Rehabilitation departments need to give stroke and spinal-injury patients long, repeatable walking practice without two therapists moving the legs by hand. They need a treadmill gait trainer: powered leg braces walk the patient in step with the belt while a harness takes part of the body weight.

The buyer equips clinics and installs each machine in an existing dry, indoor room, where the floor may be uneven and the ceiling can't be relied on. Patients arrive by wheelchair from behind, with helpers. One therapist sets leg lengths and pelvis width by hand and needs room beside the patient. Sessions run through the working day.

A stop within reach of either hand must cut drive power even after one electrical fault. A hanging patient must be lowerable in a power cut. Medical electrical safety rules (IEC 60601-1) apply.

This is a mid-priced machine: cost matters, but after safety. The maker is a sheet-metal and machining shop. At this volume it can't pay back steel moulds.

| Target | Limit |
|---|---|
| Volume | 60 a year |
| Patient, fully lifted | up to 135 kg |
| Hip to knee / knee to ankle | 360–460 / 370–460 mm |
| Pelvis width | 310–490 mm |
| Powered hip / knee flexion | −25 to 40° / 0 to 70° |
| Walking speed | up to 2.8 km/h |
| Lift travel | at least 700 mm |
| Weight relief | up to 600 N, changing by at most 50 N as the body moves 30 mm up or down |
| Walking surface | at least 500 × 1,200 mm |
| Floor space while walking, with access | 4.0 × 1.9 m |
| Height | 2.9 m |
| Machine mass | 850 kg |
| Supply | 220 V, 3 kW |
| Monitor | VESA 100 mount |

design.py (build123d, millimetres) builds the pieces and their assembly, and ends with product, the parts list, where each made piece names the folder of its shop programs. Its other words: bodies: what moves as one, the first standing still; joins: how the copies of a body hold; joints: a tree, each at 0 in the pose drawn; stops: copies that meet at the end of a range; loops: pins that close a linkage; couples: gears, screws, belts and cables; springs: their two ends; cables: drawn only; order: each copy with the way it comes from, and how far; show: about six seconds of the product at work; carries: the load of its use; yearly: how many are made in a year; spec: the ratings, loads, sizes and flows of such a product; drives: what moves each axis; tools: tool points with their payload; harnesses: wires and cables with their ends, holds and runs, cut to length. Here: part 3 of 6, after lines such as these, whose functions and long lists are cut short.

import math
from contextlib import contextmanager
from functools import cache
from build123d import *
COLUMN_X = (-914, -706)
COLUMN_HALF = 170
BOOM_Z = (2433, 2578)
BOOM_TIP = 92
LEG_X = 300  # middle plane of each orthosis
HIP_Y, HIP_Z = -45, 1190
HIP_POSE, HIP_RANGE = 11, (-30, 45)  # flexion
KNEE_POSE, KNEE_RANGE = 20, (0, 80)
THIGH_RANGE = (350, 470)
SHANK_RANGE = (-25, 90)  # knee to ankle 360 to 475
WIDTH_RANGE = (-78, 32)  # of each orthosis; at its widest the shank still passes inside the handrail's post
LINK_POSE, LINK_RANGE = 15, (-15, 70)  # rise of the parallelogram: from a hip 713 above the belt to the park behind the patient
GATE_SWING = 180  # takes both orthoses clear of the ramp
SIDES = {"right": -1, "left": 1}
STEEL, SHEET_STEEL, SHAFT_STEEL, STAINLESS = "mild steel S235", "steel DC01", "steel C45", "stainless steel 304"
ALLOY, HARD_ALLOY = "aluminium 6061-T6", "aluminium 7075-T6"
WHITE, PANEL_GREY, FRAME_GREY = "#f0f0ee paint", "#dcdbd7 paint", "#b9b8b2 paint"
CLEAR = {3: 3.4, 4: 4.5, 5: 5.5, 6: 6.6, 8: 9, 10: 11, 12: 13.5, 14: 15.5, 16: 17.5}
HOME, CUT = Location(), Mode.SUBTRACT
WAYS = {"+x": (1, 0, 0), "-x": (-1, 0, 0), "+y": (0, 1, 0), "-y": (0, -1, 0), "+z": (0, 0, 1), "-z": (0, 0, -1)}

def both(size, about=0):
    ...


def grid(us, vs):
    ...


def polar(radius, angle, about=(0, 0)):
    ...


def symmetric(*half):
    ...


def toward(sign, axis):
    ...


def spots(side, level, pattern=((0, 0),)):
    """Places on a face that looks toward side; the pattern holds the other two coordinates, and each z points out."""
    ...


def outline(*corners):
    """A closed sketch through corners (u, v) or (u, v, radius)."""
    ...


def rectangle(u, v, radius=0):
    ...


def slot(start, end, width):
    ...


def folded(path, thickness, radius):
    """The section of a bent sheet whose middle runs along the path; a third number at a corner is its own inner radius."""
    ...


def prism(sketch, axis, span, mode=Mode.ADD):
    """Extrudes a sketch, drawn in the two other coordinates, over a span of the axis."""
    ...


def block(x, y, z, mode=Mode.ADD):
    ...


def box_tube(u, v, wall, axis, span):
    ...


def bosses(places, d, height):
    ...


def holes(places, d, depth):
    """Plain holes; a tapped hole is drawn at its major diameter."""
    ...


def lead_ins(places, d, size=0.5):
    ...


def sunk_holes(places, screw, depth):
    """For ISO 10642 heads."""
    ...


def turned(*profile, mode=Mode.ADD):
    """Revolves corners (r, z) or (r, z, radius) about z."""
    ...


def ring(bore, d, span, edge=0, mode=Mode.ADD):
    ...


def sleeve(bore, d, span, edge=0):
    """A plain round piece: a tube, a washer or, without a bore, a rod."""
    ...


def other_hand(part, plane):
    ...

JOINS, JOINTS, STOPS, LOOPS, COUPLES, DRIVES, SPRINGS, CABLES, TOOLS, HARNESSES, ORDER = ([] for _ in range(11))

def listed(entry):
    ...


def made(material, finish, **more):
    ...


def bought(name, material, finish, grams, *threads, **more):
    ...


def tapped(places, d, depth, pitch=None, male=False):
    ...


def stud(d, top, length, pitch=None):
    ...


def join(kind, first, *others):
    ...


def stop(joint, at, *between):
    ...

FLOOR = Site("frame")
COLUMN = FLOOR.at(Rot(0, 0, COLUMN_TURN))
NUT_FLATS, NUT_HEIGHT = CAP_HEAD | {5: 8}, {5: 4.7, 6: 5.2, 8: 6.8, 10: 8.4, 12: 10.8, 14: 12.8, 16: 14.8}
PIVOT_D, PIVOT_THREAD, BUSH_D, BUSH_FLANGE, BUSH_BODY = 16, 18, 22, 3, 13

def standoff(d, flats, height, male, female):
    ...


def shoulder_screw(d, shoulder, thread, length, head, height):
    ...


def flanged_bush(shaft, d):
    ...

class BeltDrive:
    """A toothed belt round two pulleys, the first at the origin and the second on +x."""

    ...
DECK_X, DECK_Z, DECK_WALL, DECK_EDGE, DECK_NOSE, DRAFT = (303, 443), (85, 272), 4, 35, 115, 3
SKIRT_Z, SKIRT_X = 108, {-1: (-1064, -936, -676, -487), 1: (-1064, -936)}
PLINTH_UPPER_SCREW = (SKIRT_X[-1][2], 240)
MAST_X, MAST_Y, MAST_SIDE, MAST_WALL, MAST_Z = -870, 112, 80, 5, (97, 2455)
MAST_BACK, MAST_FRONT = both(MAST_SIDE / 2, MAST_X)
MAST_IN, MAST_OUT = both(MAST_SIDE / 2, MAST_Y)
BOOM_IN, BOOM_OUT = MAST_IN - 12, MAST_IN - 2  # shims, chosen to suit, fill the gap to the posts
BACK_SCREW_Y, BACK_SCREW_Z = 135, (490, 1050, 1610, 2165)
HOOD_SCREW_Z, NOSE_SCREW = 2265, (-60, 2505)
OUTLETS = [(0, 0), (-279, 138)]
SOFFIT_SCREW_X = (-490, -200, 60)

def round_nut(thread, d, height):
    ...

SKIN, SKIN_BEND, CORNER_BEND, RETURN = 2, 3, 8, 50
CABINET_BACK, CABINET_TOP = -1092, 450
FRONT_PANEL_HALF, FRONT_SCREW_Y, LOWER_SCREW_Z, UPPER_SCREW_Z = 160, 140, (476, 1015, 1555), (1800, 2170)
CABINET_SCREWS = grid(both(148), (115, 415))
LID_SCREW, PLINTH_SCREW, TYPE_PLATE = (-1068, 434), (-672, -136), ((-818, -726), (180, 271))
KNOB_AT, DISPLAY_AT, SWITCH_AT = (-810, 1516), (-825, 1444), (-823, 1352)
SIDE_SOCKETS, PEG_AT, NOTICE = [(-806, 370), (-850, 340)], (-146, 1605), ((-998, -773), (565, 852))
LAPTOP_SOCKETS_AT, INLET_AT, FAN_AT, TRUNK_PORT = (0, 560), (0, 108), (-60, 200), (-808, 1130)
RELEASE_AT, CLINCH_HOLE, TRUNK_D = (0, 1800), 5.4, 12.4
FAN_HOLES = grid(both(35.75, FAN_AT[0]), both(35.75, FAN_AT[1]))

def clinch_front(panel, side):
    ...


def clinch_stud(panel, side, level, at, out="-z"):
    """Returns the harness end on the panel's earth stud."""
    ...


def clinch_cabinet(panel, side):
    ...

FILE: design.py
def fit_column_panels():
    with COLUMN.group("near panel", "-y", 70):
        panel = COLUMN.put("Near panel")
        clinch_front(panel, -1)
        clinch_cabinet(panel, -1)
        for piece, pattern in (("Load display", [DISPLAY_AT]), ("Round control", [KNOB_AT]), ("Key switch", [SWITCH_AT]), ("Side socket", SIDE_SOCKETS)):
            join("snap", panel, *COLUMN.fit(piece, spots("-y", -COLUMN_HALF, pattern)))
    join("glue", panel, COLUMN.put("Notice board", "-y"), COLUMN.put("Type plate", "-y"))
    wire_column()
    with COLUMN.group("plinth", "-y", 320):
        COLUMN.put("Plinth")
        (screw,) = COLUMN.screws("Button", 5, 16, spots("+z", DECK_Z[1], [PLINTH_SCREW]))  # its earth terminal
        for level in (0, LUG_SEAT + 1):
            COLUMN.fit("Nut M5", spots("-z", DECK_Z[1] - SKIN - level, [PLINTH_SCREW]))
    earth("Plinth", lug(screw, COLUMN.at(spots("-z", DECK_Z[1] - SKIN, [PLINTH_SCREW])[0]), COLUMN.way("+y")), 245, (-680, -65, 175))
    COLUMN.screws("Button", 4, 8, spots("-y", -COLUMN_HALF, [*grid(SKIRT_X[-1], (SKIRT_Z,)), PLINTH_UPPER_SCREW]))
    with COLUMN.group("scale panel", [(16, 0, 0), (0, -340, 0)]):
        earth("Scale panel", clinch_stud(COLUMN.put("Scale panel"), "-x", COLUMN_X[1] - SKIN, SCALE_STUD), 325, (-672, -20, 130), (-690, 10, 215), (-713, 66, 255))
        COLUMN.fit("Pendant peg", spots("+x", COLUMN_X[1], [PEG_AT]))
        COLUMN.screws("Button", 4, 8, spots("-x", COLUMN_X[1] - SKIN, [PEG_AT]))
    COLUMN.put("Winch panel", [(3, 0, 0), (0, -340, 0)])
    COLUMN.screws("Button", 4, 8, spots("+x", COLUMN_X[1], grid(both(FRONT_SCREW_Y), LOWER_SCREW_Z + UPPER_SCREW_Z)))
    with COLUMN.group("back panel", [(-30, 0, 0), (-200, 0, 60)]):
        panel = join("snap", COLUMN.put("Back panel"), *COLUMN.fit("Laptop sockets", spots("-x", COLUMN_X[0], [LAPTOP_SOCKETS_AT])), *COLUMN.fit("Release knob", spots("-x", COLUMN_X[0], [RELEASE_AT])))
        earth("Back panel", clinch_stud(panel, "+x", COLUMN_X[0] + SKIN, BACK_STUD), 140, (-875, -32, 462), start=WIRED["plate"][1])
    COLUMN.screws("Button", 4, 10, spots("-x", COLUMN_X[0], grid(both(BACK_SCREW_Y), BACK_SCREW_Z)))
    with COLUMN.group("cabinet cover", [(-1, 0, 0), (0, 0, 24), (-200, 0, 0)]):
        cover = join("weld", COLUMN.put("Cabinet cover"), *COLUMN.put_all("Cover lug", [Pos(0, y, 0) for y in both(COLUMN_HALF - SKIN - 2.5)], "-z"))
        join("snap", cover, *COLUMN.fit("Mains inlet", spots("-x", CABINET_BACK, [INLET_AT]), 60))
        earth("Cover", clinch_stud(cover, "+x", CABINET_BACK + SKIN, COVER_STUD), 150, (-1072, 78, 108))
        COLUMN.fit("Fan", spots("+x", CABINET_BACK + SKIN, [FAN_AT]))
        COLUMN.screws("Button", 4, 10, spots("-x", CABINET_BACK, FAN_HOLES))
    COLUMN.screws("Button", 4, 8, spots("-x", CABINET_BACK, CABINET_SCREWS))
    for side in (-1, 1):
        COLUMN.screws("Button", 4, 8, spots(toward(side, "y"), side * COLUMN_HALF, [LID_SCREW]))
    with COLUMN.group("hood", "+z", 400):
        wrap = COLUMN.put("Hood wrap")
        for side in (-1, 1):
            join("weld", wrap, COLUMN.put("Hood cheek", toward(side, "y"), at=Pos(0, side * (COLUMN_HALF - SKIN / 2), 0)))
    COLUMN.screws("Button", 5, 10, spots("+x", BOOM_TIP, grid(both(NOSE_SCREW[0]), NOSE_SCREW[1:])))
    COLUMN.screws("Button", 4, 8, spots("-x", MAST_BACK - SKIN, grid(both(MAST_Y), (HOOD_SCREW_Z,))))
    with COLUMN.group("soffit", [(0, 0, -20), (150, 0, -250)]):
        join("snap", COLUMN.put("Soffit"), *COLUMN.fit("Rope grommet", spots("-z", BOOM_Z[0], OUTLETS)))
    COLUMN.screws("Button", 4, 8, spots("-z", BOOM_Z[0], grid(SOFFIT_SCREW_X, both(BOOM_IN + 5))))


# ---------------------------------------------------------------- Gate, parallelogram and pelvic frame
GATE_HINGE, BRACKET_Z, BRACKET_T, LATCH_R = (MAST_X, 290), (590, 1340), 16, 80
LATCH_D, LATCH_LENGTH, GATE_SWITCH_BOLTS = 16, 53, grid((-22, -32), (-LATCH_R,))
GATE_X, GATE_Y, _ = COLUMN.point(*GATE_HINGE, 0)
DISC_Z, DISC_T = (BRACKET_Z[0] + BRACKET_T / 2 + BUSH_FLANGE, BRACKET_Z[1] - BRACKET_T / 2 - BUSH_FLANGE - 4), 15  # the gate stands on the lower bush, and has 4 of room under the upper
# The upper pivot takes the latch's reaction, 9 kN when a patient stumbles, so its shoulder stands in a reamed boss
TOP_PIVOT_D, TOP_BUSH_D, TOP_PIVOT_SOCKET, PIVOT_BOSS_D = 20, 24, 35, 45
STILE, GATE_ARM_Z = 60, (683, 1245)
UPRIGHT_X, UPRIGHT_Y, UPRIGHT_DEPTH, UPRIGHT_Z = (80, 160), 840, 140, (620, 1497)
UPRIGHT_SCREWS = grid(both(27), (1448,))
STILE_CLIP, ARM_CLIP, UPRIGHT_CLIP, BRACKET_CLIP = (-12, 1050), (95, 7), (-45, 998), (300, -26)  # screws of the trunk's clips
GATE_TIES = ((GATE_Y, GATE_ARM_Z[0]), (880, 1180))
LINK, LINK_WIDTH, LINK_T, LINK_TIES = 400, 40, 12, (40, 352)
LUG_Y, LUG_Z = 485, (1110, 1410)  # the links' pivots on the pelvic frame
LINK_PIVOTS = [polar(LINK, -LINK_POSE, (LUG_Y, z)) for z in LUG_Z]
LINK_PLAY, SHAFT_SLEEVE_D, LINK_SHAFT_D = 0.5, 25, PIVOT_D - 0.04  # ground to e7
LINK_OUT = UPRIGHT_X[0] - BUSH_FLANGE - LINK_PLAY
FLOAT_RANGE = [angle - LINK_POSE for angle in LINK_RANGE]
STOP_STUD_D, STOP_STUD_REACH = 16, 80
STOP_STUDS = [polar(end * (LINK_WIDTH + STOP_STUD_D) / 2, 90 - angle, polar(STOP_STUD_REACH, 180 - angle, LINK_PIVOTS[0])) for end, angle in zip((-1, 1), LINK_RANGE)]
LOCK_R = 100
LOCK_AT = polar(LOCK_R, 90, LINK_PIVOTS[1])
STRUT_LUG, STRUT_FOOT, STRUT_TUBE, STRUT_PISTON = (140, 10), (795, 760), 385, 220  # the lug's reach and its angle under the link

STRUT_HEAD = polar(STRUT_LUG[0], 180 - LINK_POSE + STRUT_LUG[1], LINK_PIVOTS[1])
STRUT_LENGTH = math.dist(STRUT_HEAD, STRUT_FOOT)
STAY_SPRINGS, STAY_SPRING = 3, 1.1  # fitted height of each
PELVIS_Y, PELVIS_HALF = (395, 410), 205
LUG_X, LUG_BOLT = LINK_OUT + BUSH_FLANGE + 8.2, 15
TRACK_Z, TRACK_BOLT_X, RUNNER_X, RUNNER_BOLTS = (1155, 1235), (-180, -60, 0, 60, 180), 133, grid(both(18), both(16))  # size 20 rails
HIP_PLATE_Y, HIP_BOLTS = (350, 365), grid(both(14), (-28, 32))
CARRIAGE_FOOT, CARRIAGE_CLIPS = 1130, {"hip": LEG_X - 15, "knee": LEG_X + 8}  # screws of the leg looms' clips
WIDTH_SCREW, WIDTH_LEAD, WIDTH_NUT_X, WIDTH_NUT_BOLTS = (379, 1318), 2, 128, grid((0,), both(16))
END_BLOCK_X, END_BLOCK_BOLT_Z = (180, 205), (1285, 1365)
PAD_POST_BOLTS, PAD_ROD_Z = grid(both(18), (1285,)) + grid(both(20), (1345,)), 1375
PAD_Y, PAD_RANGE = HIP_Y + 122, (-28, 42)  # its face sets from 150 to 80 behind the hip axes
PAD_BOARD_Y, PAD_CLAMP_Y, PAD_ROD_END = PAD_Y + 46, PELVIS_Y[0] - 15, PELVIS_Y[0] + PAD_RANGE[1]
PAD_ROD, PAD_GROOVE = 20, 2  # square bar; the lever's dog point bears in the groove
PAD_SQUARE, PAD_POST_TOP, PAD_GROOVE_ENDS = PAD_ROD + 0.1, PAD_ROD_Z + 22, [(0, PAD_CLAMP_Y + travel) for travel in PAD_RANGE]
BALANCER_EYE_X, PELVIS_TOP = -40, 1440
VEST_AWAY = {"sway": 40}
FEET_UP = {f"{name} {joint}": angle for name in SIDES for joint, angle in (("hip", -HIP_POSE), ("knee", KNEE_RANGE[1] - KNEE_POSE))}
# Parked up and back, with the legs swung rearward, the orthoses pass behind the hanging patient as the gate swings.
PARKED = {"float": FLOAT_RANGE[1]} | {f"{name} {joint}": angle for name in SIDES for joint, angle in (("hip", HIP_RANGE[0] - HIP_POSE), ("knee", -KNEE_POSE))}


def gate_bracket(bush, bore):
    with BuildPart() as bracket:
        prism(outline((-30, MAST_OUT - GATE_HINGE[1]), (30, MAST_OUT - GATE_HINGE[1]), (30, 30, 28), (-30, 30, 28)), "z", both(BRACKET_T / 2))
        Hole(bush / 2)
        holes(spots("+z", BRACKET_T / 2, [(0, -LATCH_R)]), bore, BRACKET_T)
    return bracket.part


@made("structural steel S355", FRAME_GREY)
def make_stop_bracket():  # tapped M16
    return gate_bracket(BUSH_D, 16)


@made("structural steel S355", FRAME_GREY)
def make_latch_bracket():  # reamed for the pin
    return gate_bracket(TOP_BUSH_D, LATCH_D)


def half_disc(span, bore):
    r = LATCH_R + 20
    prism(outline((-r, -r, r - 1), (24, -r, 15), (48, -35, 20), (48, 35, 20), (24, r, 15), (-r, r, r - 1)), "z", span)
    holes(spots("+z", span[1]), bore, DISC_T)


@made(STEEL, WHITE)
def make_latch_disc():
    with BuildPart() as disc:
        half_disc((-DISC_T, 0), PIVOT_BOSS_D + 0.2)
        holes(spots("+z", 0, [polar(LATCH_R, -90), polar(LATCH_R, -90 - GATE_SWING)]), LATCH_D, DISC_T)
        holes(spots("-z", -DISC_T, GATE_SWITCH_BOLTS), 3, 8)
    return disc.part


@made(STEEL, WHITE)
def make_pivot_boss():
    length = TOP_PIVOT_SOCKET + 25
    with BuildPart() as boss:
        ring(16, PIVOT_BOSS_D, (-length, 0))
        holes(spots("+z", 0), TOP_PIVOT_D, TOP_PIVOT_SOCKET)
        lead_ins(spots("+z", 0), TOP_PIVOT_D)
    return boss.part


@bought("shoulder screw ISO 7379 20 x 60, M16", "alloy steel", "blackened steel", 240, stud(16, 0, 22))
def make_long_pivot_screw():
    return shoulder_screw(TOP_PIVOT_D, 60, 16, 22, 30, 14)


@bought("sintered bronze flanged bush 20 x 24 x 16", "sintered bronze", "bronze", 21)
def make_top_pivot_bush():
    return flanged_bush(TOP_PIVOT_D, TOP_BUSH_D)


@made(STEEL, WHITE)
def make_stop_disc():
    with BuildPart() as disc:
        half_disc((0, DISC_T), 12)
        with BuildSketch():
            with BuildLine(mode=Mode.PRIVATE) as way:
                CenterArc((0, 0), LATCH_R, -90, -GATE_SWING)
            SlotArc(way.wire(), 16.6)
        extrude(amount=DISC_T, mode=CUT)
    return disc.part


@made(STEEL, WHITE)
def make_gate_stile():
    with BuildPart() as stile:
        box_tube(STILE, STILE, 4, "z", (DISC_Z[0] + DISC_T, DISC_Z[1] - DISC_T))
        holes(spots("+x", STILE / 2, grid((0,), GATE_ARM_Z)), 6, STILE)  # vents
        holes(spots("-x", -STILE / 2, [STILE_CLIP]), 4, 4)
    return stile.part


def gate_rail(length, *clips):
    with BuildPart() as rail:
        box_tube(40, 80, 4, "x", (0, length))
        if clips:
            holes(spots("-z", -40, clips), 4, 4)
    return rail.part


@made(STEEL, WHITE)
def make_gate_arm():
    return gate_rail(-UPRIGHT_X[1] - GATE_X - STILE / 2, ARM_CLIP)


@made(STEEL, WHITE)
def make_gate_tie():
    return gate_rail(2 * UPRIGHT_X[0])


def gate_upright(sleeves, *clips):
    width = UPRIGHT_X[1] - UPRIGHT_X[0]
    with BuildPart() as upright:
        box_tube(width, UPRIGHT_DEPTH, 4, "z", UPRIGHT_Z)
        for pattern, d in ((sleeves, SHAFT_SLEEVE_D), (STOP_STUDS, STOP_STUD_D), ([*GATE_TIES, (GATE_Y, GATE_ARM_Z[1])], 6)):  # the last are vents
            holes(spots("+x", width / 2, [(y - UPRIGHT_Y, z) for y, z in pattern]), d + 0.2, width)
        holes(spots("-y", -UPRIGHT_DEPTH / 2, UPRIGHT_SCREWS), 6, 4)
        if clips:
            holes(spots("-x", -width / 2, clips), 4, 4)
    return upright.part


@made(STEEL, WHITE)
def make_gate_upright():
    return gate_upright([*LINK_PIVOTS, STRUT_FOOT], UPRIGHT_CLIP)


@made(STEEL, WHITE)
def make_lock_upright():
    return gate_upright([*LINK_PIVOTS, STRUT_FOOT, LOCK_AT])


@made(STEEL, WHITE)
def make_upright_sleeve():  # reamed in line with its fellow after welding
    return sleeve(PIVOT_D, SHAFT_SLEEVE_D, UPRIGHT_X)


@made(STEEL, WHITE)
def make_lock_sleeve():
    return sleeve(CLEAR[10], SHAFT_SLEEVE_D, UPRIGHT_X)


@made(STEEL, WHITE)
def make_upright_cap():
    with BuildPart() as cap:
        prism(rectangle(both((UPRIGHT_X[1] - UPRIGHT_X[0]) / 2 - 1), both(UPRIGHT_DEPTH / 2 - 1), 7), "z", (0, 3))
    return cap.part


@made(STEEL, WHITE)
def make_stop_stud():
    return sleeve(0, STOP_STUD_D, (LINK_OUT - LINK_T, UPRIGHT_X[1]))


@bought("friction washer 40 x 16.5 x 3, brake lining", "bakelite", "#4a4038 plastic", 6)
def make_stay_washer():  # a pair drags on the stop disc with some 30 Nm, so that the gate stays where it is left
    return sleeve(16.5, 40, (0, BUSH_FLANGE))


@bought("hardened thrust washer 40 x 16.5 x 3", "bearing steel", "bright steel", 25)
def make_thrust_washer():
    return sleeve(16.5, 40, (0, 3))


@bought("disc spring DIN 2093 C, 31.5 x 16.3 x 0.8, free height 1.85, 687 N", "spring steel", "blackened steel", 4, flexible=True)
def make_stay_spring():
    with BuildPart() as spring:
        turned((8.15, STAY_SPRING / 2), (15.75, 0.8 - STAY_SPRING / 2), (15.75, -STAY_SPRING / 2), (8.15, STAY_SPRING / 2 - 0.8))
    return spring.part


@bought("ball lock pin 16 x 40, round handle, stainless, 110 kN double shear", "stainless steel", "stainless steel", 120)
def make_latch_pin():  # without its button and two locking balls
    r = LATCH_D / 2 - 0.03
    with BuildPart() as pin:
        turned((0, -LATCH_LENGTH), (r - 1, -LATCH_LENGTH), (r, 2 - LATCH_LENGTH), (r, 0), (12, 0), (12, 24), (19, 28), (19, 36, 4), (0, 36))
    return pin.part


@bought("inductive safety switch 10 x 16 x 28, 24 V, two self-testing outputs of 100 mA, 4 mm, with lead", "PBT-GF30", "#e8b013 plastic", 20)
def make_gate_switch():  # sees the pin in the hole that locks the gate shut
    with BuildPart() as switch:
        block((-37.5, -9.5), both(8, -LATCH_R), (-10, 0))
        holes(spots("+z", 0, GATE_SWITCH_BOLTS), CLEAR[3], 10)
    return switch.part


def link_plate(*lobes):
    with BuildSketch() as plan:
        add([slot((0, 0), (-LINK, 0), LINK_WIDTH), *lobes])
    prism(plan.sketch, "z", both(LINK_T / 2))
    holes(spots("+z", LINK_T / 2, [(0, 0), (-LINK, 0)]), BUSH_D, LINK_T)


def lift_plate(*lobes):
    x, y = polar(STRUT_LUG[0], 180 + STRUT_LUG[1])
    link_plate(outline((x - 56, 0), (x, y - 32, 22), (x + 56, 0)), *lobes)
    holes(spots("+z", LINK_T / 2, [(x, y)]), PIVOT_D, LINK_T)


@made(STEEL, WHITE)
def make_float_link():
    with BuildPart() as link:
        link_plate()
    return link.part


@made(STEEL, WHITE)
def make_lift_link():
    with BuildPart() as link:
        lift_plate()
    return link.part


@made(STEEL, WHITE)
def make_lock_link():
    r = LOCK_R + 18
    with BuildPart() as link:
        lift_plate(outline((27, 0), (54, r, 15), (-r, r, r - 10), (-r, 0)))
        with BuildSketch():
            with BuildLine(mode=Mode.PRIVATE) as way:
                CenterArc((0, 0), LOCK_R, 88 + LINK_RANGE[0], LINK_RANGE[1] - LINK_RANGE[0] + 4)
            SlotArc(way.wire(), CLEAR[10])
        extrude(amount=LINK_T, both=True, mode=CUT)
    return link.part


@made(STEEL, WHITE)
def make_link_tie():
    with BuildPart() as tie:
        box_tube(30, 30, 3, "z", both(LINK_OUT - LINK_T))
        holes(spots("-y", -15), 5, 3)  # vent
    return tie.part


@bought("carriage bolt DIN 603 M10 x 110", "steel", "zinc steel", 78, stud(10, -78, 32))
def make_lock_bolt():
    with BuildPart() as bolt:
        turned((0, -110), (5, -110), (5, 0), (12, 0), (8, 5, 8), (0, 5))
        block(both(5.25), both(5.25), (-6, 0))  # the square neck runs in the link's slot
    return bolt.part


@bought("friction washer 30 x 10.5 x 3.5, brake lining", "bakelite", "#4a4038 plastic", 4)
def make_lock_washer():
    return sleeve(10.5, 30, (LINK_OUT, UPRIGHT_X[0]))


@bought("adjustable clamping lever with M10 female thread, lever 92 mm", "zinc", "black paint", 150, tapped(spots("-z", 0), 10, 18))
def make_lock_lever():
    with BuildPart() as lever:
        turned((0, 0), (10, 0), (10, 8), (12, 8), (12, 40, 4), (0, 40))
        prism(outline((0, 22), (92, 50, 3), (92, 60, 3), (0, 38)), "y", both(6))
        holes(spots("-z", 0), 10, 18)
    return lever.part


def through_shaft(half):
    with BuildPart() as shaft:
        ring(0, LINK_SHAFT_D, both(half), 1)
        holes(spots("+z", half) + spots("-z", -half), 8, 18)
    return shaft.part


@made(SHAFT_STEEL, "blackened steel")
def make_link_shaft():
    return through_shaft(UPRIGHT_X[1])


@made(SHAFT_STEEL, "blackened steel")
def make_lug_shaft():
    return through_shaft(LUG_X + 8)


@bought("large washer ISO 7093 M8, 24 x 2", "steel", "zinc steel", 6)
def make_shaft_washer():
    return sleeve(8.4, 24, (0, 2))


@made(SHAFT_STEEL, "blackened steel")
def make_strut_pin():
    return sleeve(0, LINK_SHAFT_D, both(LINK_OUT), 1)


SPACER_SCREW = [(0, 35)]


@made(ALLOY, "aluminium")
def make_short_spacer():  # a pair keeps the gas spring's eye in the middle
    with BuildPart() as spacer:
        ring(PIVOT_D, 30, (6.5, LINK_OUT - LINK_T - 1))
        holes(spots("-x", -15, SPACER_SCREW), 6, 10)
    return spacer.part


STRUT = "gas spring 14/28, stroke 300, length 738, filled to 1200 N, with screwed-on eyes 16"


def strut_eye(z, bore, width):
    bosses(spots("+y", -width / 2, [(0, z)]), 1.75 * bore, width)
    holes(spots("+y", width / 2, [(0, z)]), bore + 0.1, width)


def strut_tube(rod, d, end, bore, width):
    with BuildPart() as tube:
        ring(0, d, (bore + 6, end), 1)
        ring(0, width - 2, (0.6 * bore, bore + 6))
        holes(spots("+z", end), rod + 0.1, end - bore - 12)
        strut_eye(0, bore, width)
    return tube.part


def strut_rod(d, piston, length, bore, width):
    with BuildPart() as rod:
        ring(0, d, (piston, length - bore - 2))
        ring(0, width - 2, (piston, length - 0.6 * bore))
        strut_eye(length, bore, width)
    return rod.part


@bought(STRUT, "steel", "black paint", 700)
def make_gas_spring_tube():
    return strut_tube(14, 28, STRUT_TUBE, PIVOT_D, 12)


@bought(STRUT, "steel", "chrome", 430)
def make_gas_spring_rod():
    return strut_rod(14, STRUT_PISTON, STRUT_LENGTH, PIVOT_D, 12)


@made(ALLOY, WHITE)
def make_pelvic_plate():
    half, front = PELVIS_HALF, PELVIS_Y[0]
    with BuildPart() as plate:
        prism(outline((-half, 1080, 15), (half, 1080, 15), (half, 1383, 5), (102, 1383, 10), (102, PELVIS_TOP, 5), (-102, PELVIS_TOP, 5), (-102, 1383, 10), (-half, 1383, 5)), "y", PELVIS_Y)
        holes(spots("-y", front, grid(TRACK_BOLT_X, TRACK_Z)), 5, 15)
        holes(spots("-y", front, [(x, z + dz) for x, z in grid(both(LUG_X), LUG_Z) for dz in both(LUG_BOLT)]), CLEAR[6], 15)
        holes(spots("-y", front, grid(both(sum(END_BLOCK_X) / 2), END_BLOCK_BOLT_Z) + PAD_POST_BOLTS), CLEAR[6], 15)
        holes(spots("-y", front, [(0, PAD_ROD_Z)]), 32, 15)
        holes(spots("+y", PELVIS_Y[1], PELVIS_M4), 4, 15)
        holes(spots("+y", PELVIS_Y[1], PELVIC_BOARD_POSTS), 3, 8)
        holes(spots("+z", PELVIS_TOP, [(BALANCER_EYE_X, sum(PELVIS_Y) / 2)]), 8, 17)
    return plate.part


@made(ALLOY, "aluminium")
def make_pelvic_lug():
    back = PELVIS_Y[1] - LUG_Y
    with BuildPart() as lug:
        prism(outline((back, -24), (24, -24, 20), (24, 24, 20), (back, 24)), "z", both(8))
        Hole(PIVOT_D / 2)
        lead_ins(spots("+z", 8) + spots("-z", -8), PIVOT_D)
        holes(spots("-x", back, grid(both(LUG_BOLT), (0,))), 6, 18)
    return lug.part


TRACK = "profile rail guide size 20, 400 long, with two carriages"


@bought(TRACK, "bearing steel", "bright steel", 880)
def make_width_rail():
    with BuildPart() as rail:
        prism(outline((-10, 0), (10, 0), (10, 6), (7, 9), (10, 12), (10, 17.5), (-10, 17.5), (-10, 12), (-7, 9), (-10, 6)), "x", both(200))
        holes(spots("+z", 17.5, grid(TRACK_BOLT_X, (0,))), 6, 17.5)
        holes(spots("+z", 17.5, grid(TRACK_BOLT_X, (0,))), 9.5, 8.5)
    return rail.part


@bought(TRACK, "bearing steel", "grey steel", 300, tapped(spots("+z", 30, RUNNER_BOLTS), 5, 8))
def make_width_runner():
    with BuildPart() as runner:
        block(both(38), both(22), (4.6, 30))
        prism(outline((-10.05, 0), (10.05, 0), (10.05, 6.02), (7.07, 9), (10.05, 11.98), (10.05, 17.55), (-10.05, 17.55), (-10.05, 11.98), (-7.07, 9), (-10.05, 6.02)), "x", both(39), CUT)
        holes(spots("+z", 30, RUNNER_BOLTS), 5, 8)
    return runner.part


WIDTH_SET = "trapezoidal lead screw Tr16 x 2, right and left hand, with two bronze block nuts"


@bought(WIDTH_SET, "steel", "bright steel", 560)
def make_width_screw():
    with BuildPart() as screw:
        ring(0, 16, both(END_BLOCK_X[0] - 0.1))
        ring(0, 11.96, (-238, END_BLOCK_X[1]), 0.5)
        block((5, 7), both(7), (-230, -208), CUT)  # flat for the handwheel's set screw
    return screw.part


@bought(WIDTH_SET, "bronze", "bronze", 330, tapped(spots("-y", -14, WIDTH_NUT_BOLTS), 6, 14))
def make_width_nut():
    with BuildPart() as piece:
        Box(40, 28, 46)
        holes(spots("+x", 20), 16.1, 40)
        holes(spots("-y", -14, WIDTH_NUT_BOLTS), 6, 14)
    return piece.part


@bought("sintered bronze bush 12 x 18 x 25", "sintered bronze", "bronze", 24)
def make_screw_bush():
    return sleeve(12.02, 18.04, both(12.5), 0.3)


@made(ALLOY, "aluminium")
def make_screw_block():
    with BuildPart() as piece:
        block(both(12.5), (325, PELVIS_Y[0]), (1268, 1383))
        holes(spots("+x", 12.5, [WIDTH_SCREW]), 18, 25)
        holes(spots("+y", PELVIS_Y[0], grid((0,), END_BLOCK_BOLT_Z)), 6, 18)
        holes(spots("-y", 325, [(0, 1290)]), 4, 10)
    return piece.part


@bought("spoked handwheel 100 with revolving handle, bore 12", "bakelite", "black plastic", 190, tapped(spots("+x", 14, [(0, 10)]), 5, 8))
def make_handwheel():
    with BuildPart() as wheel:
        ring(0, 28, (0, 30), 1)
        turned((34, 18, 5), (50, 18, 5), (50, 34, 5), (34, 34, 5))
        with Locations((0, 0, 26)):
            with PolarLocations(25, 3, 90):
                Box(28, 12, 5)
        bosses(spots("+z", 34, [(0, 42)]), 5, 4)
        with Locations((0, 42, 38)):
            Cone(7, 9, 45, align=(Align.CENTER, Align.CENTER, Align.MIN))
        holes(spots("+z", 30), 12, 30)
        holes(spots("+x", 14, [(0, 10)]), 5, 10)
    return wheel.part


@made(ALLOY, WHITE)
def make_hip_carriage():
    top = WIDTH_SCREW[1] + 26
    edge, (inner, outer) = RUNNER_X - 38, both(17, WIDTH_NUT_X)
    corners = [(edge, CARRIAGE_FOOT, 8), (LEG_X + 30, CARRIAGE_FOOT, 8), (LEG_X + 30, 1258, 8), (outer, 1258, 8), (outer, top, 5), (inner, top, 5), (inner, 1275), (edge, 1258, 8)]
    with BuildPart() as plate:
        prism(outline(*corners), "y", HIP_PLATE_Y)
        holes(spots("-y", HIP_PLATE_Y[0], [(RUNNER_X + u, z + v) for z in TRACK_Z for u, v in RUNNER_BOLTS]), CLEAR[5], 15)
        holes(spots("-y", HIP_PLATE_Y[0], [(WIDTH_NUT_X, WIDTH_SCREW[1] + v) for _, v in WIDTH_NUT_BOLTS]), CLEAR[6], 15)
        holes(spots("-y", HIP_PLATE_Y[0], [(LEG_X + u, HIP_Z + v) for u, v in HIP_BOLTS]), CLEAR[8], 15)
        holes(spots("-z", CARRIAGE_FOOT, grid(CARRIAGE_CLIPS.values(), (sum(HIP_PLATE_Y) / 2,))), 4, 12)
    return plate.part


@made(ALLOY, "aluminium")
def make_pad_post():
    half = WIDTH_NUT_X - 20 + WIDTH_RANGE[0]
    with BuildPart() as post:
        block(both(half), (PELVIS_Y[0] - 30, PELVIS_Y[0]), (1268, PAD_POST_TOP))
        holes(spots("+x", half, [WIDTH_SCREW]), 18, 2 * half)
        block(both(PAD_SQUARE / 2), (PELVIS_Y[0] - 30, PELVIS_Y[0]), both(PAD_SQUARE / 2, PAD_ROD_Z), CUT)
        holes(spots("+y", PELVIS_Y[0], PAD_POST_BOLTS), 6, 18)
        holes(spots("+z", PAD_POST_TOP, [(0, PAD_CLAMP_Y)]), 6, 20)
    return post.part


@made(STAINLESS, "stainless steel")
def make_pad_rod():
    half = PAD_ROD / 2
    with BuildPart() as rod:
        block(both(half), (PAD_BOARD_Y, PAD_ROD_END), both(half))
        prism(slot(*PAD_GROOVE_ENDS, DOG_D + 0.2), "z", (half - PAD_GROOVE, half), CUT)
        holes(spots("-y", PAD_BOARD_Y) + spots("+y", PAD_ROD_END), 8, 20)
    return rod.part


@made(ALLOY, "black paint")
def make_pad_board():
    with BuildPart() as board:
        prism(rectangle(both(115), both(100), 25), "z", (0, 6))
        sunk_holes(spots("+z", 6), 8, 6)
    return board.part


def cushion(width, height, depth):
    with BuildPart() as pad:
        prism(rectangle(both(width / 2), both(height / 2), 28), "z", (0, depth))
        fillet(pad.edges().group_by(Axis.Z)[-1], 0.45 * depth)
    return pad.part


@bought("skinned foam cushion 240 x 210 x 40", "foam", "black foam", 260)
def make_back_cushion():
    return cushion(240, 210, 40)


@bought("skinned foam cushion 110 x 70 x 31, self-adhesive", "foam", "black foam", 30)
def make_hip_cushion():  # for a pelvis of 290 to 510
    return cushion(110, 70, 31)


@made(SHEET_STEEL, WHITE)
def make_screw_guard():
    with BuildPart() as guard:
        prism(folded([(324, 1268), (324, 1355), (362, 1355)], SKIN, SKIN_BEND), "x", both(END_BLOCK_X[0] - 1))
        prism(rectangle(both(END_BLOCK_X[1] - 3), (1278, 1302), 4), "y", (323, 325))
        holes(spots("-y", 323, grid(both(sum(END_BLOCK_X) / 2), (1290,))), CLEAR[4], SKIN)
    return guard.part


def fit_gate_stay(site):
    """Friction washers either side of the stop disc, pressed by disc springs on the stop screw; site lies on the bracket."""
    site.put("Stay washer", "+x", 60)
    (screw,) = site.screws("Hexagon", 16, 70, spots("-z", -BRACKET_T))
    top = site.at(Pos(0, 0, BUSH_FLANGE + DISC_T))
    top.put("Stay washer", travel=45)
    top.put("Thrust washer", travel=45, at=Pos(0, 0, BUSH_FLANGE))
    for k in range(STAY_SPRINGS):
        top.put("Stay spring", travel=40, at=Pos(0, 0, BUSH_FLANGE + 3 + (k + 0.5) * STAY_SPRING) * Rot(180 * k, 0, 0))
    top.fit("Lock nut M16", spots("+z", BUSH_FLANGE + 3 + STAY_SPRINGS * STAY_SPRING))
    return screw


def fit_gate():
    hinge = COLUMN.at(Pos(*GATE_HINGE, 0))
    gate = hinge.joint("gate", "hinge", "gate", (0, 0, BRACKET_Z[0]), range=(0, GATE_SWING), holds_by=["Latch pin-1", "Latch disc-1"], after={"latch": LATCH_LENGTH, **PARKED})
    square = FLOOR.at(body="gate")
    join("press", "Stop bracket-1", *hinge.fit("Pivot bush", spots("+z", BRACKET_Z[0] + BRACKET_T / 2)))
    join("press", "Latch bracket-1", *hinge.fit("Top pivot bush", spots("-z", BRACKET_Z[1] - BRACKET_T / 2)))
    with COLUMN.group("gate", "+y", 150):
        stile = square.put("Gate stile", at=Pos(GATE_X, GATE_Y, 0))
        slotted = gate.put("Stop disc", "-z", at=Pos(0, 0, DISC_Z[0]))
        with gate.group("latch disc"):
            disc = join("weld", gate.put("Latch disc", at=Pos(0, 0, DISC_Z[1])), gate.put("Pivot boss", "-z", at=Pos(0, 0, DISC_Z[1])))
        join("weld", stile, slotted, disc)
        arms = square.put_all("Gate arm", [Pos(GATE_X + STILE / 2, GATE_Y, z) for z in GATE_ARM_Z], "+x")
        middle = sum(UPRIGHT_X) / 2
        right = square.put("Gate upright", "+x", at=Pos(-middle, UPRIGHT_Y, 0))
        ties = square.put_all("Gate tie", [Pos(-UPRIGHT_X[0], *at) for at in GATE_TIES], "+x")
        left = square.put("Lock upright", "+x", at=Pos(middle, UPRIGHT_Y, 0))
        for arm in arms:
            join("weld", arm, stile, right)
        for upright, x in zip((right, left), both(middle)):
            caps = [square.fit("Upright cap", spots(side, z, [(x, UPRIGHT_Y)]))[0] for side, z in zip(("-z", "+z"), UPRIGHT_Z)]
            studs = square.fit("Stop stud", spots(toward(x, "x"), 0, STOP_STUDS), 100)
            join("weld", upright, *ties, *caps, *studs, *square.fit("Upright sleeve", spots(toward(x, "x"), 0, [*LINK_PIVOTS, STRUT_FOOT]), 90))
        join("weld", left, *square.fit("Lock sleeve", spots("+x", 0, [LOCK_AT]), 90))
        outrigger = square.put("Rail bracket", "+x", at=Pos(0, HANGER_Y, BRACKET_MIDDLE))
        guide = square.put("Rail sleeve", "+x", at=Pos(RAIL_X, HANGER_Y, 0))
        join("weld", outrigger, left, guide, *square.fit("Nut M6", spots("+y", HANGER_Y + 30, [(RAIL_X + RAIL_STRUT_X, RAIL_STRUT_Z[0])])))
        join("weld", guide, *square.fit("Nut M8", spots("+x", RAIL_X + SLEEVE[0] / 2, grid((HANGER_Y,), HANGER_CLAMP_Z))))
        square.screws("Button", 6, 12, spots("-y", UPRIGHT_Y - UPRIGHT_DEPTH / 2, [(x + u, z) for x in both(middle) for u, z in UPRIGHT_SCREWS]))
    gate.fit("Pivot screw", spots("-z", DISC_Z[0]))
    gate.fit("Long pivot screw", spots("+z", DISC_Z[1] - TOP_PIVOT_SOCKET), 85)
    pin = fit_gate_stay(hinge.at(Pos(0, -LATCH_R, BRACKET_Z[0] + BRACKET_T / 2)))
    stop("gate", 0, slotted, pin)
    stop("gate", GATE_SWING, slotted, pin)
    latch = hinge.at(Pos(0, -LATCH_R, BRACKET_Z[1] + BRACKET_T / 2))
    stop("latch", 0, latch.joint("latch", "slide", "latch pin", range=(0, LATCH_LENGTH), comes_out=True).put("Latch pin"), "Latch bracket-1")
    gate.put("Gate switch", "-z", at=Pos(0, 0, DISC_Z[1] - DISC_T))
    gate.screws("Cap", 3, 16, spots("-z", DISC_Z[1] - DISC_T - 10, GATE_SWITCH_BOLTS))
    return studs


def fit_through_shaft(site, piece, half, at):
    site.fit(piece, spots("+x", 0, [at]), 2 * half + 10)
    for side in (-1, 1):
        site.fit("Shaft washer", spots(toward(side, "x"), side * half, [at]), 130)
        site.screws("Cap", 8, 16, spots(toward(side, "x"), side * (half + 2), [at]))


def fit_link_frame(site, pivot, pieces):
    """Two links welded to their ties, and then reamed in line and bushed."""
    frame = site.at(spots("+x", 0, [pivot])[0] * Rot(0, 0, -LINK_POSE))
    with frame.group(site.body, "-x", 200):
        links = [frame.put(pieces[0], at=Pos(0, 0, LINK_T / 2 - LINK_OUT))]
        ties = frame.put_all("Link tie", [Pos(-reach, 0, 0) for reach in LINK_TIES])
        links.append(frame.put(pieces[1], at=Pos(0, 0, LINK_OUT - LINK_T / 2)))
        for link, side in zip(links, (-1, 1)):
            join("weld", link, *ties)
            join("press", link, *frame.fit("Pivot bush", spots(toward(side, "z"), side * LINK_OUT, [(0, 0), (-LINK, 0)])))
    fit_through_shaft(FLOOR.at(body="gate"), "Link shaft", UPRIGHT_X[1], pivot)
    return links


def fit_parallelogram(studs):
    gate = FLOOR.at(body="gate")
    high = gate.joint("float", "hinge", "upper links", (0, *LINK_PIVOTS[1]), "-x", range=FLOAT_RANGE, holds_by=["Lock washer-1", "Lock link-1"], after=VEST_AWAY | FEET_UP)
    low = gate.joint("lower links", "hinge", "lower links", (0, *LINK_PIVOTS[0]), "-x")
    high.joint("pelvis", "hinge", "pelvis", (0, LUG_Y, LUG_Z[1]), "+x")
    LOOPS.append({"between": ["lower links", "pelvis"], "at": [0, LUG_Y, LUG_Z[0]], "axis": WAYS["+x"]})
    _, link = fit_link_frame(low, LINK_PIVOTS[0], ("Float link", "Float link"))
    fit_link_frame(high, LINK_PIVOTS[1], ("Lift link", "Lock link"))
    for end, pin in zip(FLOAT_RANGE, studs):
        stop("float", end, link, pin)
    lock = gate.at(spots("+x", 0, [LOCK_AT])[0])  # clamped for strapping in and in the park, loose for walking
    lock.put("Lock washer", "+x", 80)
    lock.fit("Lock bolt", spots("-z", LINK_OUT - LINK_T), 115)
    lock.put("Lock lever", at=Pos(0, 0, UPRIGHT_X[1]))
    line = Vector(0, *STRUT_FOOT) - Vector(0, *STRUT_HEAD)
    tube = high.at(Plane((0, *STRUT_HEAD), Vector(WAYS["+x"]).cross(line), line).location).joint("gas spring", "hinge", "gas spring tube", axis="+y")
    tube.joint("gas spring rod", "slide", "gas spring rod", (0, 0, STRUT_TUBE - 20), range=(-120, 160))
    LOOPS.append({"between": ["gas spring rod", "gate"], "at": [0, *STRUT_FOOT], "axis": WAYS["+x"]})
    _, rod = tube.unit("Gas spring tube", "Gas spring rod", "gas spring rod", "-z", 620)
    SPRINGS.append({"copy": rod, "from": [tube.body, tube.point(0, 0, STRUT_PISTON)], "to": ["gate", tube.point(0, 0, STRUT_LENGTH)]})
    seats = [site.at(spots(side, 0, [at])[0]) for site, at in ((high, STRUT_HEAD), (gate, STRUT_FOOT)) for side in ("-x", "+x")]
    for seat in seats:
        seat.put("Short spacer", "-x")
    high.fit("Strut pin", spots("-x", 0, [STRUT_HEAD]), 160)
    fit_through_shaft(gate, "Link shaft", UPRIGHT_X[1], STRUT_FOOT)
    for seat in seats:
        seat.screws("Set", 6, 6, spots("-x", -LINK_SHAFT_D / 2 - 6, SPACER_SCREW))


def fit_back_pad(pelvis):
    slide = pelvis.joint("back pad", "slide", "back pad", (0, PAD_CLAMP_Y, PAD_ROD_Z), "-y", range=PAD_RANGE, after=VEST_AWAY).at(Pos(0, 0, PAD_ROD_Z))
    pad = slide.at(spots("-y", PAD_BOARD_Y)[0])
    with pad.group("back pad"):
        rod, board = slide.put("Pad rod"), pad.put("Pad board")
        pad.screws("Sunk", 8, 20, spots("+z", 6))
        join("glue", board, pad.put("Back cushion", at=Pos(0, 0, 6)))
    (collar,) = slide.fit("Shaft washer", spots("+y", PAD_ROD_END))
    slide.screws("Cap", 8, 16, spots("+y", PAD_ROD_END + 2))
    (lever,) = pelvis.fit("Index lever", [Pos(0, PAD_CLAMP_Y, PAD_ROD_Z + PAD_ROD / 2 - PAD_GROOVE + 16) * Rot(0, 0, -90)])
    JOINTS[-1]["holds_by"] = [lever, rod]
    stop("back pad", PAD_RANGE[0], rod, lever)
    stop("back pad", PAD_RANGE[1], collar, "Pad post-1")


def fit_pelvis():
    pelvis, (front, back), (screw_y, screw_z) = FLOOR.at(body="pelvis"), PELVIS_Y, WIDTH_SCREW
    block_x, turns = sum(END_BLOCK_X) / 2, [360 * travel / WIDTH_LEAD for travel in WIDTH_RANGE]
    spindle = pelvis.joint("hip width", "hinge", "width screw", (0, *WIDTH_SCREW), "+x", range=turns, holds_by=["Width nut-1", "Width screw-1"], after=VEST_AWAY).at(spots("+x", 0, [WIDTH_SCREW])[0])
    slides = {side: pelvis.joint(f"{name} width", "slide", f"{name} hip unit", (side * RUNNER_X, front - 10, TRACK_Z[0]), toward(side, "x"), range=WIDTH_RANGE) for name, side in SIDES.items()}
    with FLOOR.group("pelvic frame", "-y", 120):
        pelvis.put("Pelvic plate")
        pelvis.put_all("Pelvic lug", [p for x in both(LUG_X) for p in spots("+x", x, grid((LUG_Y,), LUG_Z))], "+y")
        pelvis.screws("Cap", 6, 30, spots("-y", front, [(x, z + dz) for x, z in grid(both(LUG_X), LUG_Z) for dz in both(LUG_BOLT)]))
        for z in TRACK_Z:
            runners = [slide.add("Width runner", spots("-y", front, [(side * RUNNER_X, z)])[0]) for side, slide in slides.items()]
            pelvis.step([pelvis.add("Width rail", spots("-y", front, [(0, z)])[0]), *runners], "-y")
        pelvis.screws("Cap", 5, 20, spots("-y", front - 9, grid(TRACK_BOLT_X, TRACK_Z)))
        with FLOOR.group("width screw", "-y", 80):
            screw, post, nuts, blocks = spindle.put("Width screw"), pelvis.put("Pad post", "+x", 260), {}, {}
            for side, slide in slides.items():
                way = toward(side, "x")
                nuts[side] = slide.put("Width nut", way, 170, Pos(side * WIDTH_NUT_X, *WIDTH_SCREW))
                blocks[side] = pelvis.put("Screw block", way, 70, Pos(side * block_x, 0, 0))
                join("press", blocks[side], *pelvis.fit("Screw bush", spots(way, side * block_x, [WIDTH_SCREW]), 70))
        pelvis.screws("Cap", 6, 30, spots("+y", back, grid(both(block_x), END_BLOCK_BOLT_Z) + PAD_POST_BOLTS))
        wheel = spindle.at(Pos(0, 0, -END_BLOCK_X[1] - 3) * Rot(180, 0, 0))
        wheel.put("Handwheel")
        wheel.screws("Set", 5, 8, spots("+x", 13, [(0, 10)]))
        for (name, side), slide in zip(SIDES.items(), slides.values()):
            slide.put("Hip carriage", "-y", at=Pos(0, sum(HIP_PLATE_Y) * (side < 0), 0) * Rot(0, 0, 90 - 90 * side))
            slide.screws("Cap", 5, 20, spots("-y", HIP_PLATE_Y[0], [(side * RUNNER_X + u, z + v) for z in TRACK_Z for u, v in RUNNER_BOLTS]))
            slide.screws("Cap", 6, 25, spots("-y", HIP_PLATE_Y[0], [(side * WIDTH_NUT_X, screw_z + v) for _, v in WIDTH_NUT_BOLTS]))
            COUPLES.append({"follows": f"{name} width", "drive": "hip width", "ratio": WIDTH_LEAD / 360, "between": [nuts[side], screw], "unit": True})
        stop("hip width", turns[0], nuts[1], post)
        stop("hip width", turns[1], nuts[1], blocks[1])
        pelvis.put("Screw guard", "-y")
        pelvis.screws("Button", 4, 8, spots("-y", 323, grid(both(block_x), (1290,))))
        fit_back_pad(pelvis)
        pelvis.fit("Eye bolt", spots("+z", PELVIS_TOP, [(BALANCER_EYE_X, sum(PELVIS_Y) / 2)]))
        fit_pelvic_electrics()
    for z in LUG_Z:
        fit_through_shaft(pelvis, "Lug shaft", LUG_X + 8, (LUG_Y, z))
    outlet, eye = COLUMN.point(*OUTLETS[1], BOOM_Z[0] + 40), [BALANCER_EYE_X, sum(PELVIS_Y) / 2, PELVIS_TOP + 33]
    CABLES.append({"d": 4, "finish": "black rubber", "through": [["frame", outlet, WAYS["-z"]], ["pelvis", eye, WAYS["-z"]]]})


# ---------------------------------------------------------------- Orthoses: x forward, y up the link, z across
PLATE_Z, HUB_HALF, HUB_R, JOINT_D = (27, 35), 20, 26, 20
JOINT_SEAT, FORK_PIN_SEAT, DOWEL_SEAT = 41.98, 9.97, 7.97  # press fits of the 6004 bearing, the fork's pin and the hip's dowels
JOINT_RELIEF = (-32.5, -30.5)  # run-out of the lock nut's thread
COVER_HALF, COVER_WALL, COVER_EDGE, COVER_BOSS, COVER_SEAM = 46, 3, 18, (40, 5), 1.2
HIP_PIN, HIP_TRUNNION, HIP_THREAD = (-32, -62), (-278, 18), 134  # lever of 70
KNEE_PIN, KNEE_TRUNNION, KNEE_THREAD = (38, 32), (48, 219), 111  # lever of 50
HIP_TUBE, KNEE_TUBE, LOAD_CELL, CELL_OUTLET, FORK_PIN = 128, 84.5, 16, (0, 19, 4), 34
HIP_TUBE_BORE, KNEE_TUBE_BORE = HIP_TUBE - 20, KNEE_TUBE - 11
HIP_BELT = BeltDrive(5, 30, 24, 52, land=0.6, depth=2, back=1.2)  # HTD 5M
KNEE_BELT = BeltDrive(5, 24, 24, 49, land=0.6, depth=2, back=1.2)
MOTOR_OFFSET, BLOCK_HALF, BLOCK_TOP, MOTOR_FACE, PULLEY_Z = KNEE_BELT.centres, 26.5, 12, -2, -23
MOTOR_SHIFT, NUT_LEDGE, TRUNNION_SEAT = 1.5, -8, 10
HIP_BACK = HIP_Y - HIP_PLATE_Y[0]
HIP_PLATE_BOLTS, HIP_DOWELS, DOWEL_D = grid((HIP_BACK + 33,), (-17, 2, 21)), grid((HIP_BACK + 33,), (-34, 38)), 8
THIGH_BAR, THIGH_BAR_LENGTH = 30, 310
GUIDE_Y, GUIDE_BOLTS, GUIDE_CAP_BOLTS = (120, 243), grid((3,), (135, 228)), grid((127, 156, 200, 236), both(21))
GUIDE_CAP = 4
# Hard stops lie 3 degrees past each range: in flexion a pin between the plates, in extension the ball nut on its retainer.
# The knee's nut lands on a buffer, as a shank that loses its power in mid swing coasts into extension.
HIP_STOP_PIN, KNEE_STOP_PIN, STOP_PIN_LENGTH = (-35.5, 15.8), (-42, 14), 65
THIGH_LEVER, THIGH_STOP, THIGH_TIE = (-7, 168), (6, 180), (59, 230)
CELL_TIES = {"Hip": ((-110, 25), "+x"), "Knee": ((-38, 55), "-y")}  # where a load cell's lead is tied inside the outer plate
HIP_POSTS, THIGH_POSTS = [(-200, 22), (-325, 26)], [(-14, 214), (-3, 194), (-33, 42)]
BOARD_HOLES = [(-22, -22), (22, 22)]
HIP_OUTLINE = [(55, 65, 55), (HIP_BACK + 4, 65, 26), (HIP_BACK + 4, -88, 45), (-205, -124, 70), (-102, -52, 80), (55, -52, 55)]
THIGH_OUTLINE = [(-62, -70, 60), (92, -70, 80), (152, 110, 220), (152, 274, 58), (-62, 274, 100)]  # its rear shoulder keeps a finger's room to the hip cover
HIP_OPENINGS = [([(70, -14), (0, 0), (-165, -70), (-165, -125), (70, -125)], 19), ([(-400, -84), (-360, -84), (-360, 52), (-400, 52)], 28),
                ([(-85, -80), (-20, -80), (-20, -34, 5), (-85, -34, 5)], 48)]
THIGH_OPENINGS = [([(140, 36), (0, 36), (0, -80), (140, -80)], 26), ([(-70, 10), (-70, -80), (10, -80), (10, 10)], 13),
                  ([(-19, 242), (19, 242), (19, 280), (-19, 280)], 17), ([(-70, 118), (-50, 118), (-50, 138), (-70, 138)], 26),
                  ([(62, 254, 5), (82, 254, 5), (82, 280), (62, 280)], 48)]
SHANK_BAR, SHANK_LENGTH, SHANK_LEVER_Y, SLIDE_Y = (28, 20), 330, -214, (-305, -182)
SHANK_NUT_Z = 16  # floor of the T-slot in which the lever's nut runs
SHANK_CRANK, SHANK_Z, SLIDE_Z = (-108, -78), (6, 26), (22, 34)  # below the knee the link is cranked toward the patient; z counts inward
CLAMP_BOLT, CLAMP_BORE_Z, SHANK_BORE_Z, CUFF_ROD, CUFF_BEND = 13, 11, 19, 15, 30
CLAMP_SQUARE = CUFF_ROD + 0.5  # takes the bar as it is bent; each clamp's screw presses the play out
INDEX_PITCH, DOG_D, DOG = 8, 4, 3  # a dog point in a row of holes keeps each cuff's setting fore and aft
THIGH_CLAMP, CALF_CLAMP, ANKLE_CLAMP = (-39, 128), (0, -135), (0, -282)

CUFF_PAD, CUFF_LAP, CUFF_SHELL, CUFF_FLAT, WEBBING = 5, 5.05, 4, 32, 2
CUFFS = {"thigh": (160, 80, 0, 135), "calf": (124, 60, -22, 135), "ankle": (98, 70, -35, 135)}  # width, height, centre forward and inward
LIFTER_Y, LIFTER_X, LIFTER_BOLTS, LIFTER_BAR, LIFTER_T = -97, 143, grid(both(7), both(7, -97)), (18, 177), 10
FOOT_IN, FOOT_HALF, SOLE_Y, FOOT_LOOP_TOP, ANKLE, LIFTER_SPRING = 135, 50, -445, -385, (-35, -385), 100
HEEL_TAB_X = CUFFS["ankle"][2] - CUFFS["ankle"][0] / 2 + CUFF_PAD + WEBBING / 2
BUCKLE_LAP = WEBBING + 1.5
HEEL_X, HEEL_BEND, HEEL_BUCKLE_Y, HEEL_TAIL = HEEL_TAB_X - BUCKLE_LAP, 35, -386, 64  # the buckle lets the sole down by up to 45
NARROW, EYELET_HOLE, EYELET_BORE, EYELET_EDGE = 25, 6, 5, 8  # webbing of lifters and heel
HOOK_R, LIFTER_WIRE, HOOK_SEAT = 6, 1.3, EYELET_BORE / 2 - 0.12  # the seat counts from an eyelet's middle to where the spring's hook bears
LOWER_HOOK_Y = FOOT_LOOP_TOP - EYELET_EDGE + HOOK_SEAT
UPPER_EYELET_Y, LIFTER_BUCKLE, LIFTER_TAIL = LOWER_HOOK_Y + LIFTER_SPRING + HOOK_SEAT, 110, (36, -300)
LIFTER_WAIST, LIFTER_WAISTS = 15, [both(13, z) for z in both(FOOT_HALF, FOOT_IN - SHANK_Z[1] - LIFTER_T)]


def turn_about(point, angle):
    return tuple(Vector(point).rotate(Axis.Z, angle))[:2]


def side_plate(stop_pin, *corners):
    """A side plate on +z with the seat of a 6004 bearing at the origin."""
    inner, outer = PLATE_Z
    prism(outline(*corners), "z", PLATE_Z)
    bosses(spots("+z", HUB_HALF), 54, inner - HUB_HALF)
    holes(spots("-z", HUB_HALF), JOINT_SEAT, 12)
    lead_ins(spots("-z", HUB_HALF), JOINT_SEAT)
    holes(spots("+z", outer), 36, 4)
    holes(spots("-z", inner, [stop_pin]), 10.1, STOP_PIN_LENGTH / 2 + 0.2 - inner)
    holes(spots("+z", outer, BOARD_HOLES + [(-u, v) for u, v in BOARD_HOLES]), 3, outer - inner)


def plate_holes(*sets):
    for pattern, d in sets:
        holes(spots("+z", PLATE_Z[1], pattern), d, PLATE_Z[1] - PLATE_Z[0])


@made(ALLOY, "aluminium")
def make_hip_plate_right():
    back = HIP_BACK + 15
    with BuildPart() as plate:
        side_plate(HIP_STOP_PIN, (37, 37, 36), (-120, 37, 60), (-200, 50, 60), (back, 50, 8), (back, -45, 8), (-346, -45, 8), (-338, 2, 10), (-300, 2, 30), (-150, -37, 60), (37, -37, 36))
        plate_holes(([HIP_TRUNNION], TRUNNION_SEAT), (HIP_PLATE_BOLTS, CLEAR[6]), (HIP_DOWELS, DOWEL_D), (HIP_POSTS, 4), ([(-75, -8), (-135, 2)], 34))
    return plate.part


@made(ALLOY, "aluminium")
def make_hip_plate_left():
    return other_hand(make_hip_plate_right(), Plane.XY)


@made(ALLOY, "aluminium")
def make_thigh_plate_right():
    x, y = THIGH_CLAMP
    with BuildPart() as plate:
        side_plate(KNEE_STOP_PIN, (-22, -37, 30), (37, -37, 36), (37, 130, 40), (66, 190, 20), (66, GUIDE_Y[1], 15), (-30, GUIDE_Y[1], 12), (-30, 170, 12), (-53, 150, 8), (-53, 2, 15))
        plate_holes(([KNEE_TRUNNION], TRUNNION_SEAT), ([*GUIDE_BOLTS, THIGH_STOP], CLEAR[6]), (THIGH_POSTS, 4), ([THIGH_LEVER, THIGH_CLAMP], CLEAR[8]), (grid((x,), both(CLAMP_BOLT, y)), CLEAR[5]), ([(-8, 72)], 30), ([THIGH_TIE], 5.5))
    return plate.part


@made(ALLOY, "aluminium")
def make_thigh_plate_left():
    return other_hand(make_thigh_plate_right(), Plane.XY)


@made(ALLOY, "aluminium")
def make_hip_block():
    with BuildPart() as piece:
        block((HIP_BACK, HIP_BACK + 50), (-45, 50), both(PLATE_Z[0]))
        holes(spots("+z", PLATE_Z[0], HIP_PLATE_BOLTS) + spots("-z", -PLATE_Z[0], HIP_PLATE_BOLTS), 6, 15)
        holes(spots("+z", PLATE_Z[0], HIP_DOWELS), DOWEL_SEAT, 2 * PLATE_Z[0])
        holes(spots("-x", HIP_BACK, [(v, u) for u, v in HIP_BOLTS]), 8, 18)
    return piece.part


def joint_hub(pin):
    """The keyed hub of a link, and the bore for the bush in its lever."""
    ring(0, 2 * HUB_R, both(15))
    ring(0, 26.5, both(HUB_HALF))
    Hole(JOINT_D / 2)
    lead_ins(spots("+z", HUB_HALF) + spots("-z", -HUB_HALF), JOINT_D)
    block(both(3), (-JOINT_D / 2 - 2.2, 0), both(HUB_HALF), CUT)
    holes(spots("+z", 5, [pin]), 12, 10)


@made(HARD_ALLOY, "#e2dfd6 paint")
def make_thigh_link():
    (x, y), half, stop_x = HIP_PIN, THIGH_BAR / 2, THIGH_STOP[0]
    with BuildPart() as link:
        prism(outline((-half, -THIGH_BAR_LENGTH, 3), (half, -THIGH_BAR_LENGTH, 3), (half, -26, 14), (23, -12), (-23, -12), (-half, -26, 14)), "z", both(half))
        prism(outline((0, y + 32), (-half, y + 32), (-half, y + 12, 9), (x - 12, y + 12, 11), (x - 12, y - 12, 11), (-half, y - 12, 4), (-half, y - 17), (0, y - 17)), "z", both(5))
        prism(outline(*symmetric((12, 0), (12, 23), (7, 26, 6), (7, 44, 3))), "z", both(half))  # horn for the hard stop
        joint_hub(HIP_PIN)
        prism(slot(*[(stop_x, THIGH_STOP[1] - length + end) for length, end in zip(THIGH_RANGE, (-0.25, 0.25))], 6.5), "z", both(half), CUT)
    return link.part


@made(HARD_ALLOY, "aluminium")
def make_shank_link_left():
    half, thick = SHANK_BAR[0] / 2, SHANK_BAR[1] / 2
    angle, reach = math.degrees(math.atan2(KNEE_PIN[1], KNEE_PIN[0])), math.hypot(*KNEE_PIN)
    lever = [(15, -21), (26, -12, 12), (reach + 12, -12, 11), (reach + 12, 12, 11), (26, 12, 12), (15, 21)]
    with BuildPart() as link:
        prism(outline(*symmetric((half, SHANK_CRANK[0]), (half, -27, 14), (23, -12))), "z", both(thick))
        prism(outline(*symmetric((half, -SHANK_LENGTH, 5), (half, SHANK_CRANK[1]))), "z", SHANK_Z)
        prism(Rot(0, 0, angle) * outline(*lever), "z", both(5))
        joint_hub(KNEE_PIN)
        sunk_holes(spots("-z", SHANK_Z[0], grid((0,), both(CLAMP_BOLT, CALF_CLAMP[1]))), 5, 2 * thick)
        holes(spots("+z", SHANK_Z[1], LIFTER_BOLTS), 5, 12)
        for width, beyond, top in ((CLEAR[6], -0.3, SHANK_Z[1]), (NUT_FLATS[6] + 0.2, 2, SHANK_NUT_Z)):
            prism(slot(*[(0, SHANK_LEVER_Y - travel - end) for travel, end in zip(SHANK_RANGE, both(beyond))], width), "z", (SHANK_Z[0], top), CUT)
    return link.part


@made(HARD_ALLOY, "aluminium")
def make_shank_link_right():
    return other_hand(make_shank_link_left(), Plane.XY)


@made(ALLOY, "aluminium")
def make_shank_slide():
    half = SHANK_BAR[0] / 2 + 0.1
    with BuildPart() as slide:
        prism(rectangle(both(19), SLIDE_Y, 3), "z", SLIDE_Z)
        block(both(half), SLIDE_Y, SHANK_Z, CUT)
        holes(spots("+z", SLIDE_Z[1], [(0, SHANK_LEVER_Y)]), CLEAR[6], 8)
        sunk_holes(spots("-z", SHANK_Z[1], grid((0,), both(CLAMP_BOLT, ANKLE_CLAMP[1]))), 5, 8)
    return slide.part


@made(ALLOY, "aluminium")
def make_thigh_guide():
    half = THIGH_BAR / 2 + 0.1
    with BuildPart() as guide:
        block((-half, 21), GUIDE_Y, both(PLATE_Z[0]))
        block(both(half), GUIDE_Y, both(half), CUT)
        for pattern, d in (([*GUIDE_BOLTS, THIGH_STOP], 6), ([THIGH_LEVER], 8)):
            holes(spots("+z", PLATE_Z[0], pattern), d, 2 * PLATE_Z[0])
        holes(spots("-x", -half, GUIDE_CAP_BOLTS), 5, 11)
    return guide.part


@made(STAINLESS, "stainless steel")
def make_guide_cap():
    face = -THIGH_BAR / 2 - 0.1
    with BuildPart() as cap:
        prism(rectangle(GUIDE_Y, both(PLATE_Z[0] - 0.2), 2), "x", (face - GUIDE_CAP, face))
        holes(spots("+x", face, GUIDE_CAP_BOLTS), CLEAR[5], GUIDE_CAP)
    return cap.part


@listed({"bought": "ISO2338 10x20"})
def make_fork_pin():
    return sleeve(0, 10, (0, 20), 1)


@bought("hardened dowel pin 10 m6 x 65, ISO 8734", "bearing steel", "bright steel", 40)
def make_stop_pin():
    return sleeve(0, 10, both(STOP_PIN_LENGTH / 2), 1)


@bought("hardened dowel pin 8 m6 x 70, ISO 8734", "bearing steel", "bright steel", 28)
def make_hip_dowel():  # a pair takes the leg's moment from the plates into the block
    return sleeve(0, DOWEL_D, both(PLATE_Z[1]), 0.8)


@made("stainless steel 303", "stainless steel", threads=stud(JOINT_D, -32, 8, 1))
def make_joint_shaft():
    r, (start, end) = JOINT_D / 2, JOINT_RELIEF
    with BuildPart() as shaft:
        turned((0, -40), (r - 0.8, -40), (r, -39.2), (r, start), (r - 0.8, start), (r - 0.8, end), (r, end), (r, 32), (13, 32), (13, 34), (12.5, 34.5), (0, 34.5))
        holes(spots("+z", 34.5), 6.05, 3)  # the encoder's magnet
        prism(slot((0, -11), (0, 11), 6), "y", (-r - 1, 4 - r), CUT)  # for a key DIN 6885 A 6 x 6, sunk 0.5 deeper to spare the hub's collars
    return shaft.part


@bought("parallel key DIN 6885 A 6 x 6 x 28", "steel", "bright steel", 7)
def make_joint_key():
    with BuildPart() as key:
        prism(slot((0, -11), (0, 11), 6), "y", both(3, 1 - JOINT_D / 2))
    return key.part


@bought("encoder magnet 6 x 3, NdFeB N45, diametrically magnetised", "NdFeB", "nickel", 0.6)
def make_encoder_magnet():
    return sleeve(0, 6, (0, 3))


@bought("slotted lock nut KM4, M20 x 1", "steel", "blackened steel", 19, tapped(spots("+z", 6), JOINT_D, 6, 1))
def make_joint_lock_nut():
    return round_nut(JOINT_D, 32, 6)


@listed({"bought": "BEARING 6004"})
def make_joint_outer_ring():
    with BuildPart() as piece:
        turned((17.5, 0), (21, 0), (21, 12), (17.5, 12), (17.5, 11.7), (13.6, 11.7), (13.6, 0.3), (17.5, 0.3))
    return piece.part


@listed({"bought": "BEARING 6004"})
def make_joint_inner_ring():
    return sleeve(JOINT_D, 27.15, (0, 12))


@bought("wrapped bush 8 x 10 x 8, PTFE lined", "bronze", "bronze", 2)
def make_trunnion_bush():
    return sleeve(8.02, TRUNNION_SEAT + 0.04, (-8, 0), 0.3)


@bought("wrapped bush 10 x 12 x 10, PTFE lined", "bronze", "bronze", 3)
def make_lever_bush():
    return sleeve(10.05, 12.04, both(5), 0.3)


@bought("hexagon standoff M4 x 8, male and female", "brass", "nickel", 3, stud(4, 0, 6), tapped(spots("+z", 8), 4, 7))
def make_cover_post():
    return standoff(4, 7, 8, 6, 7)
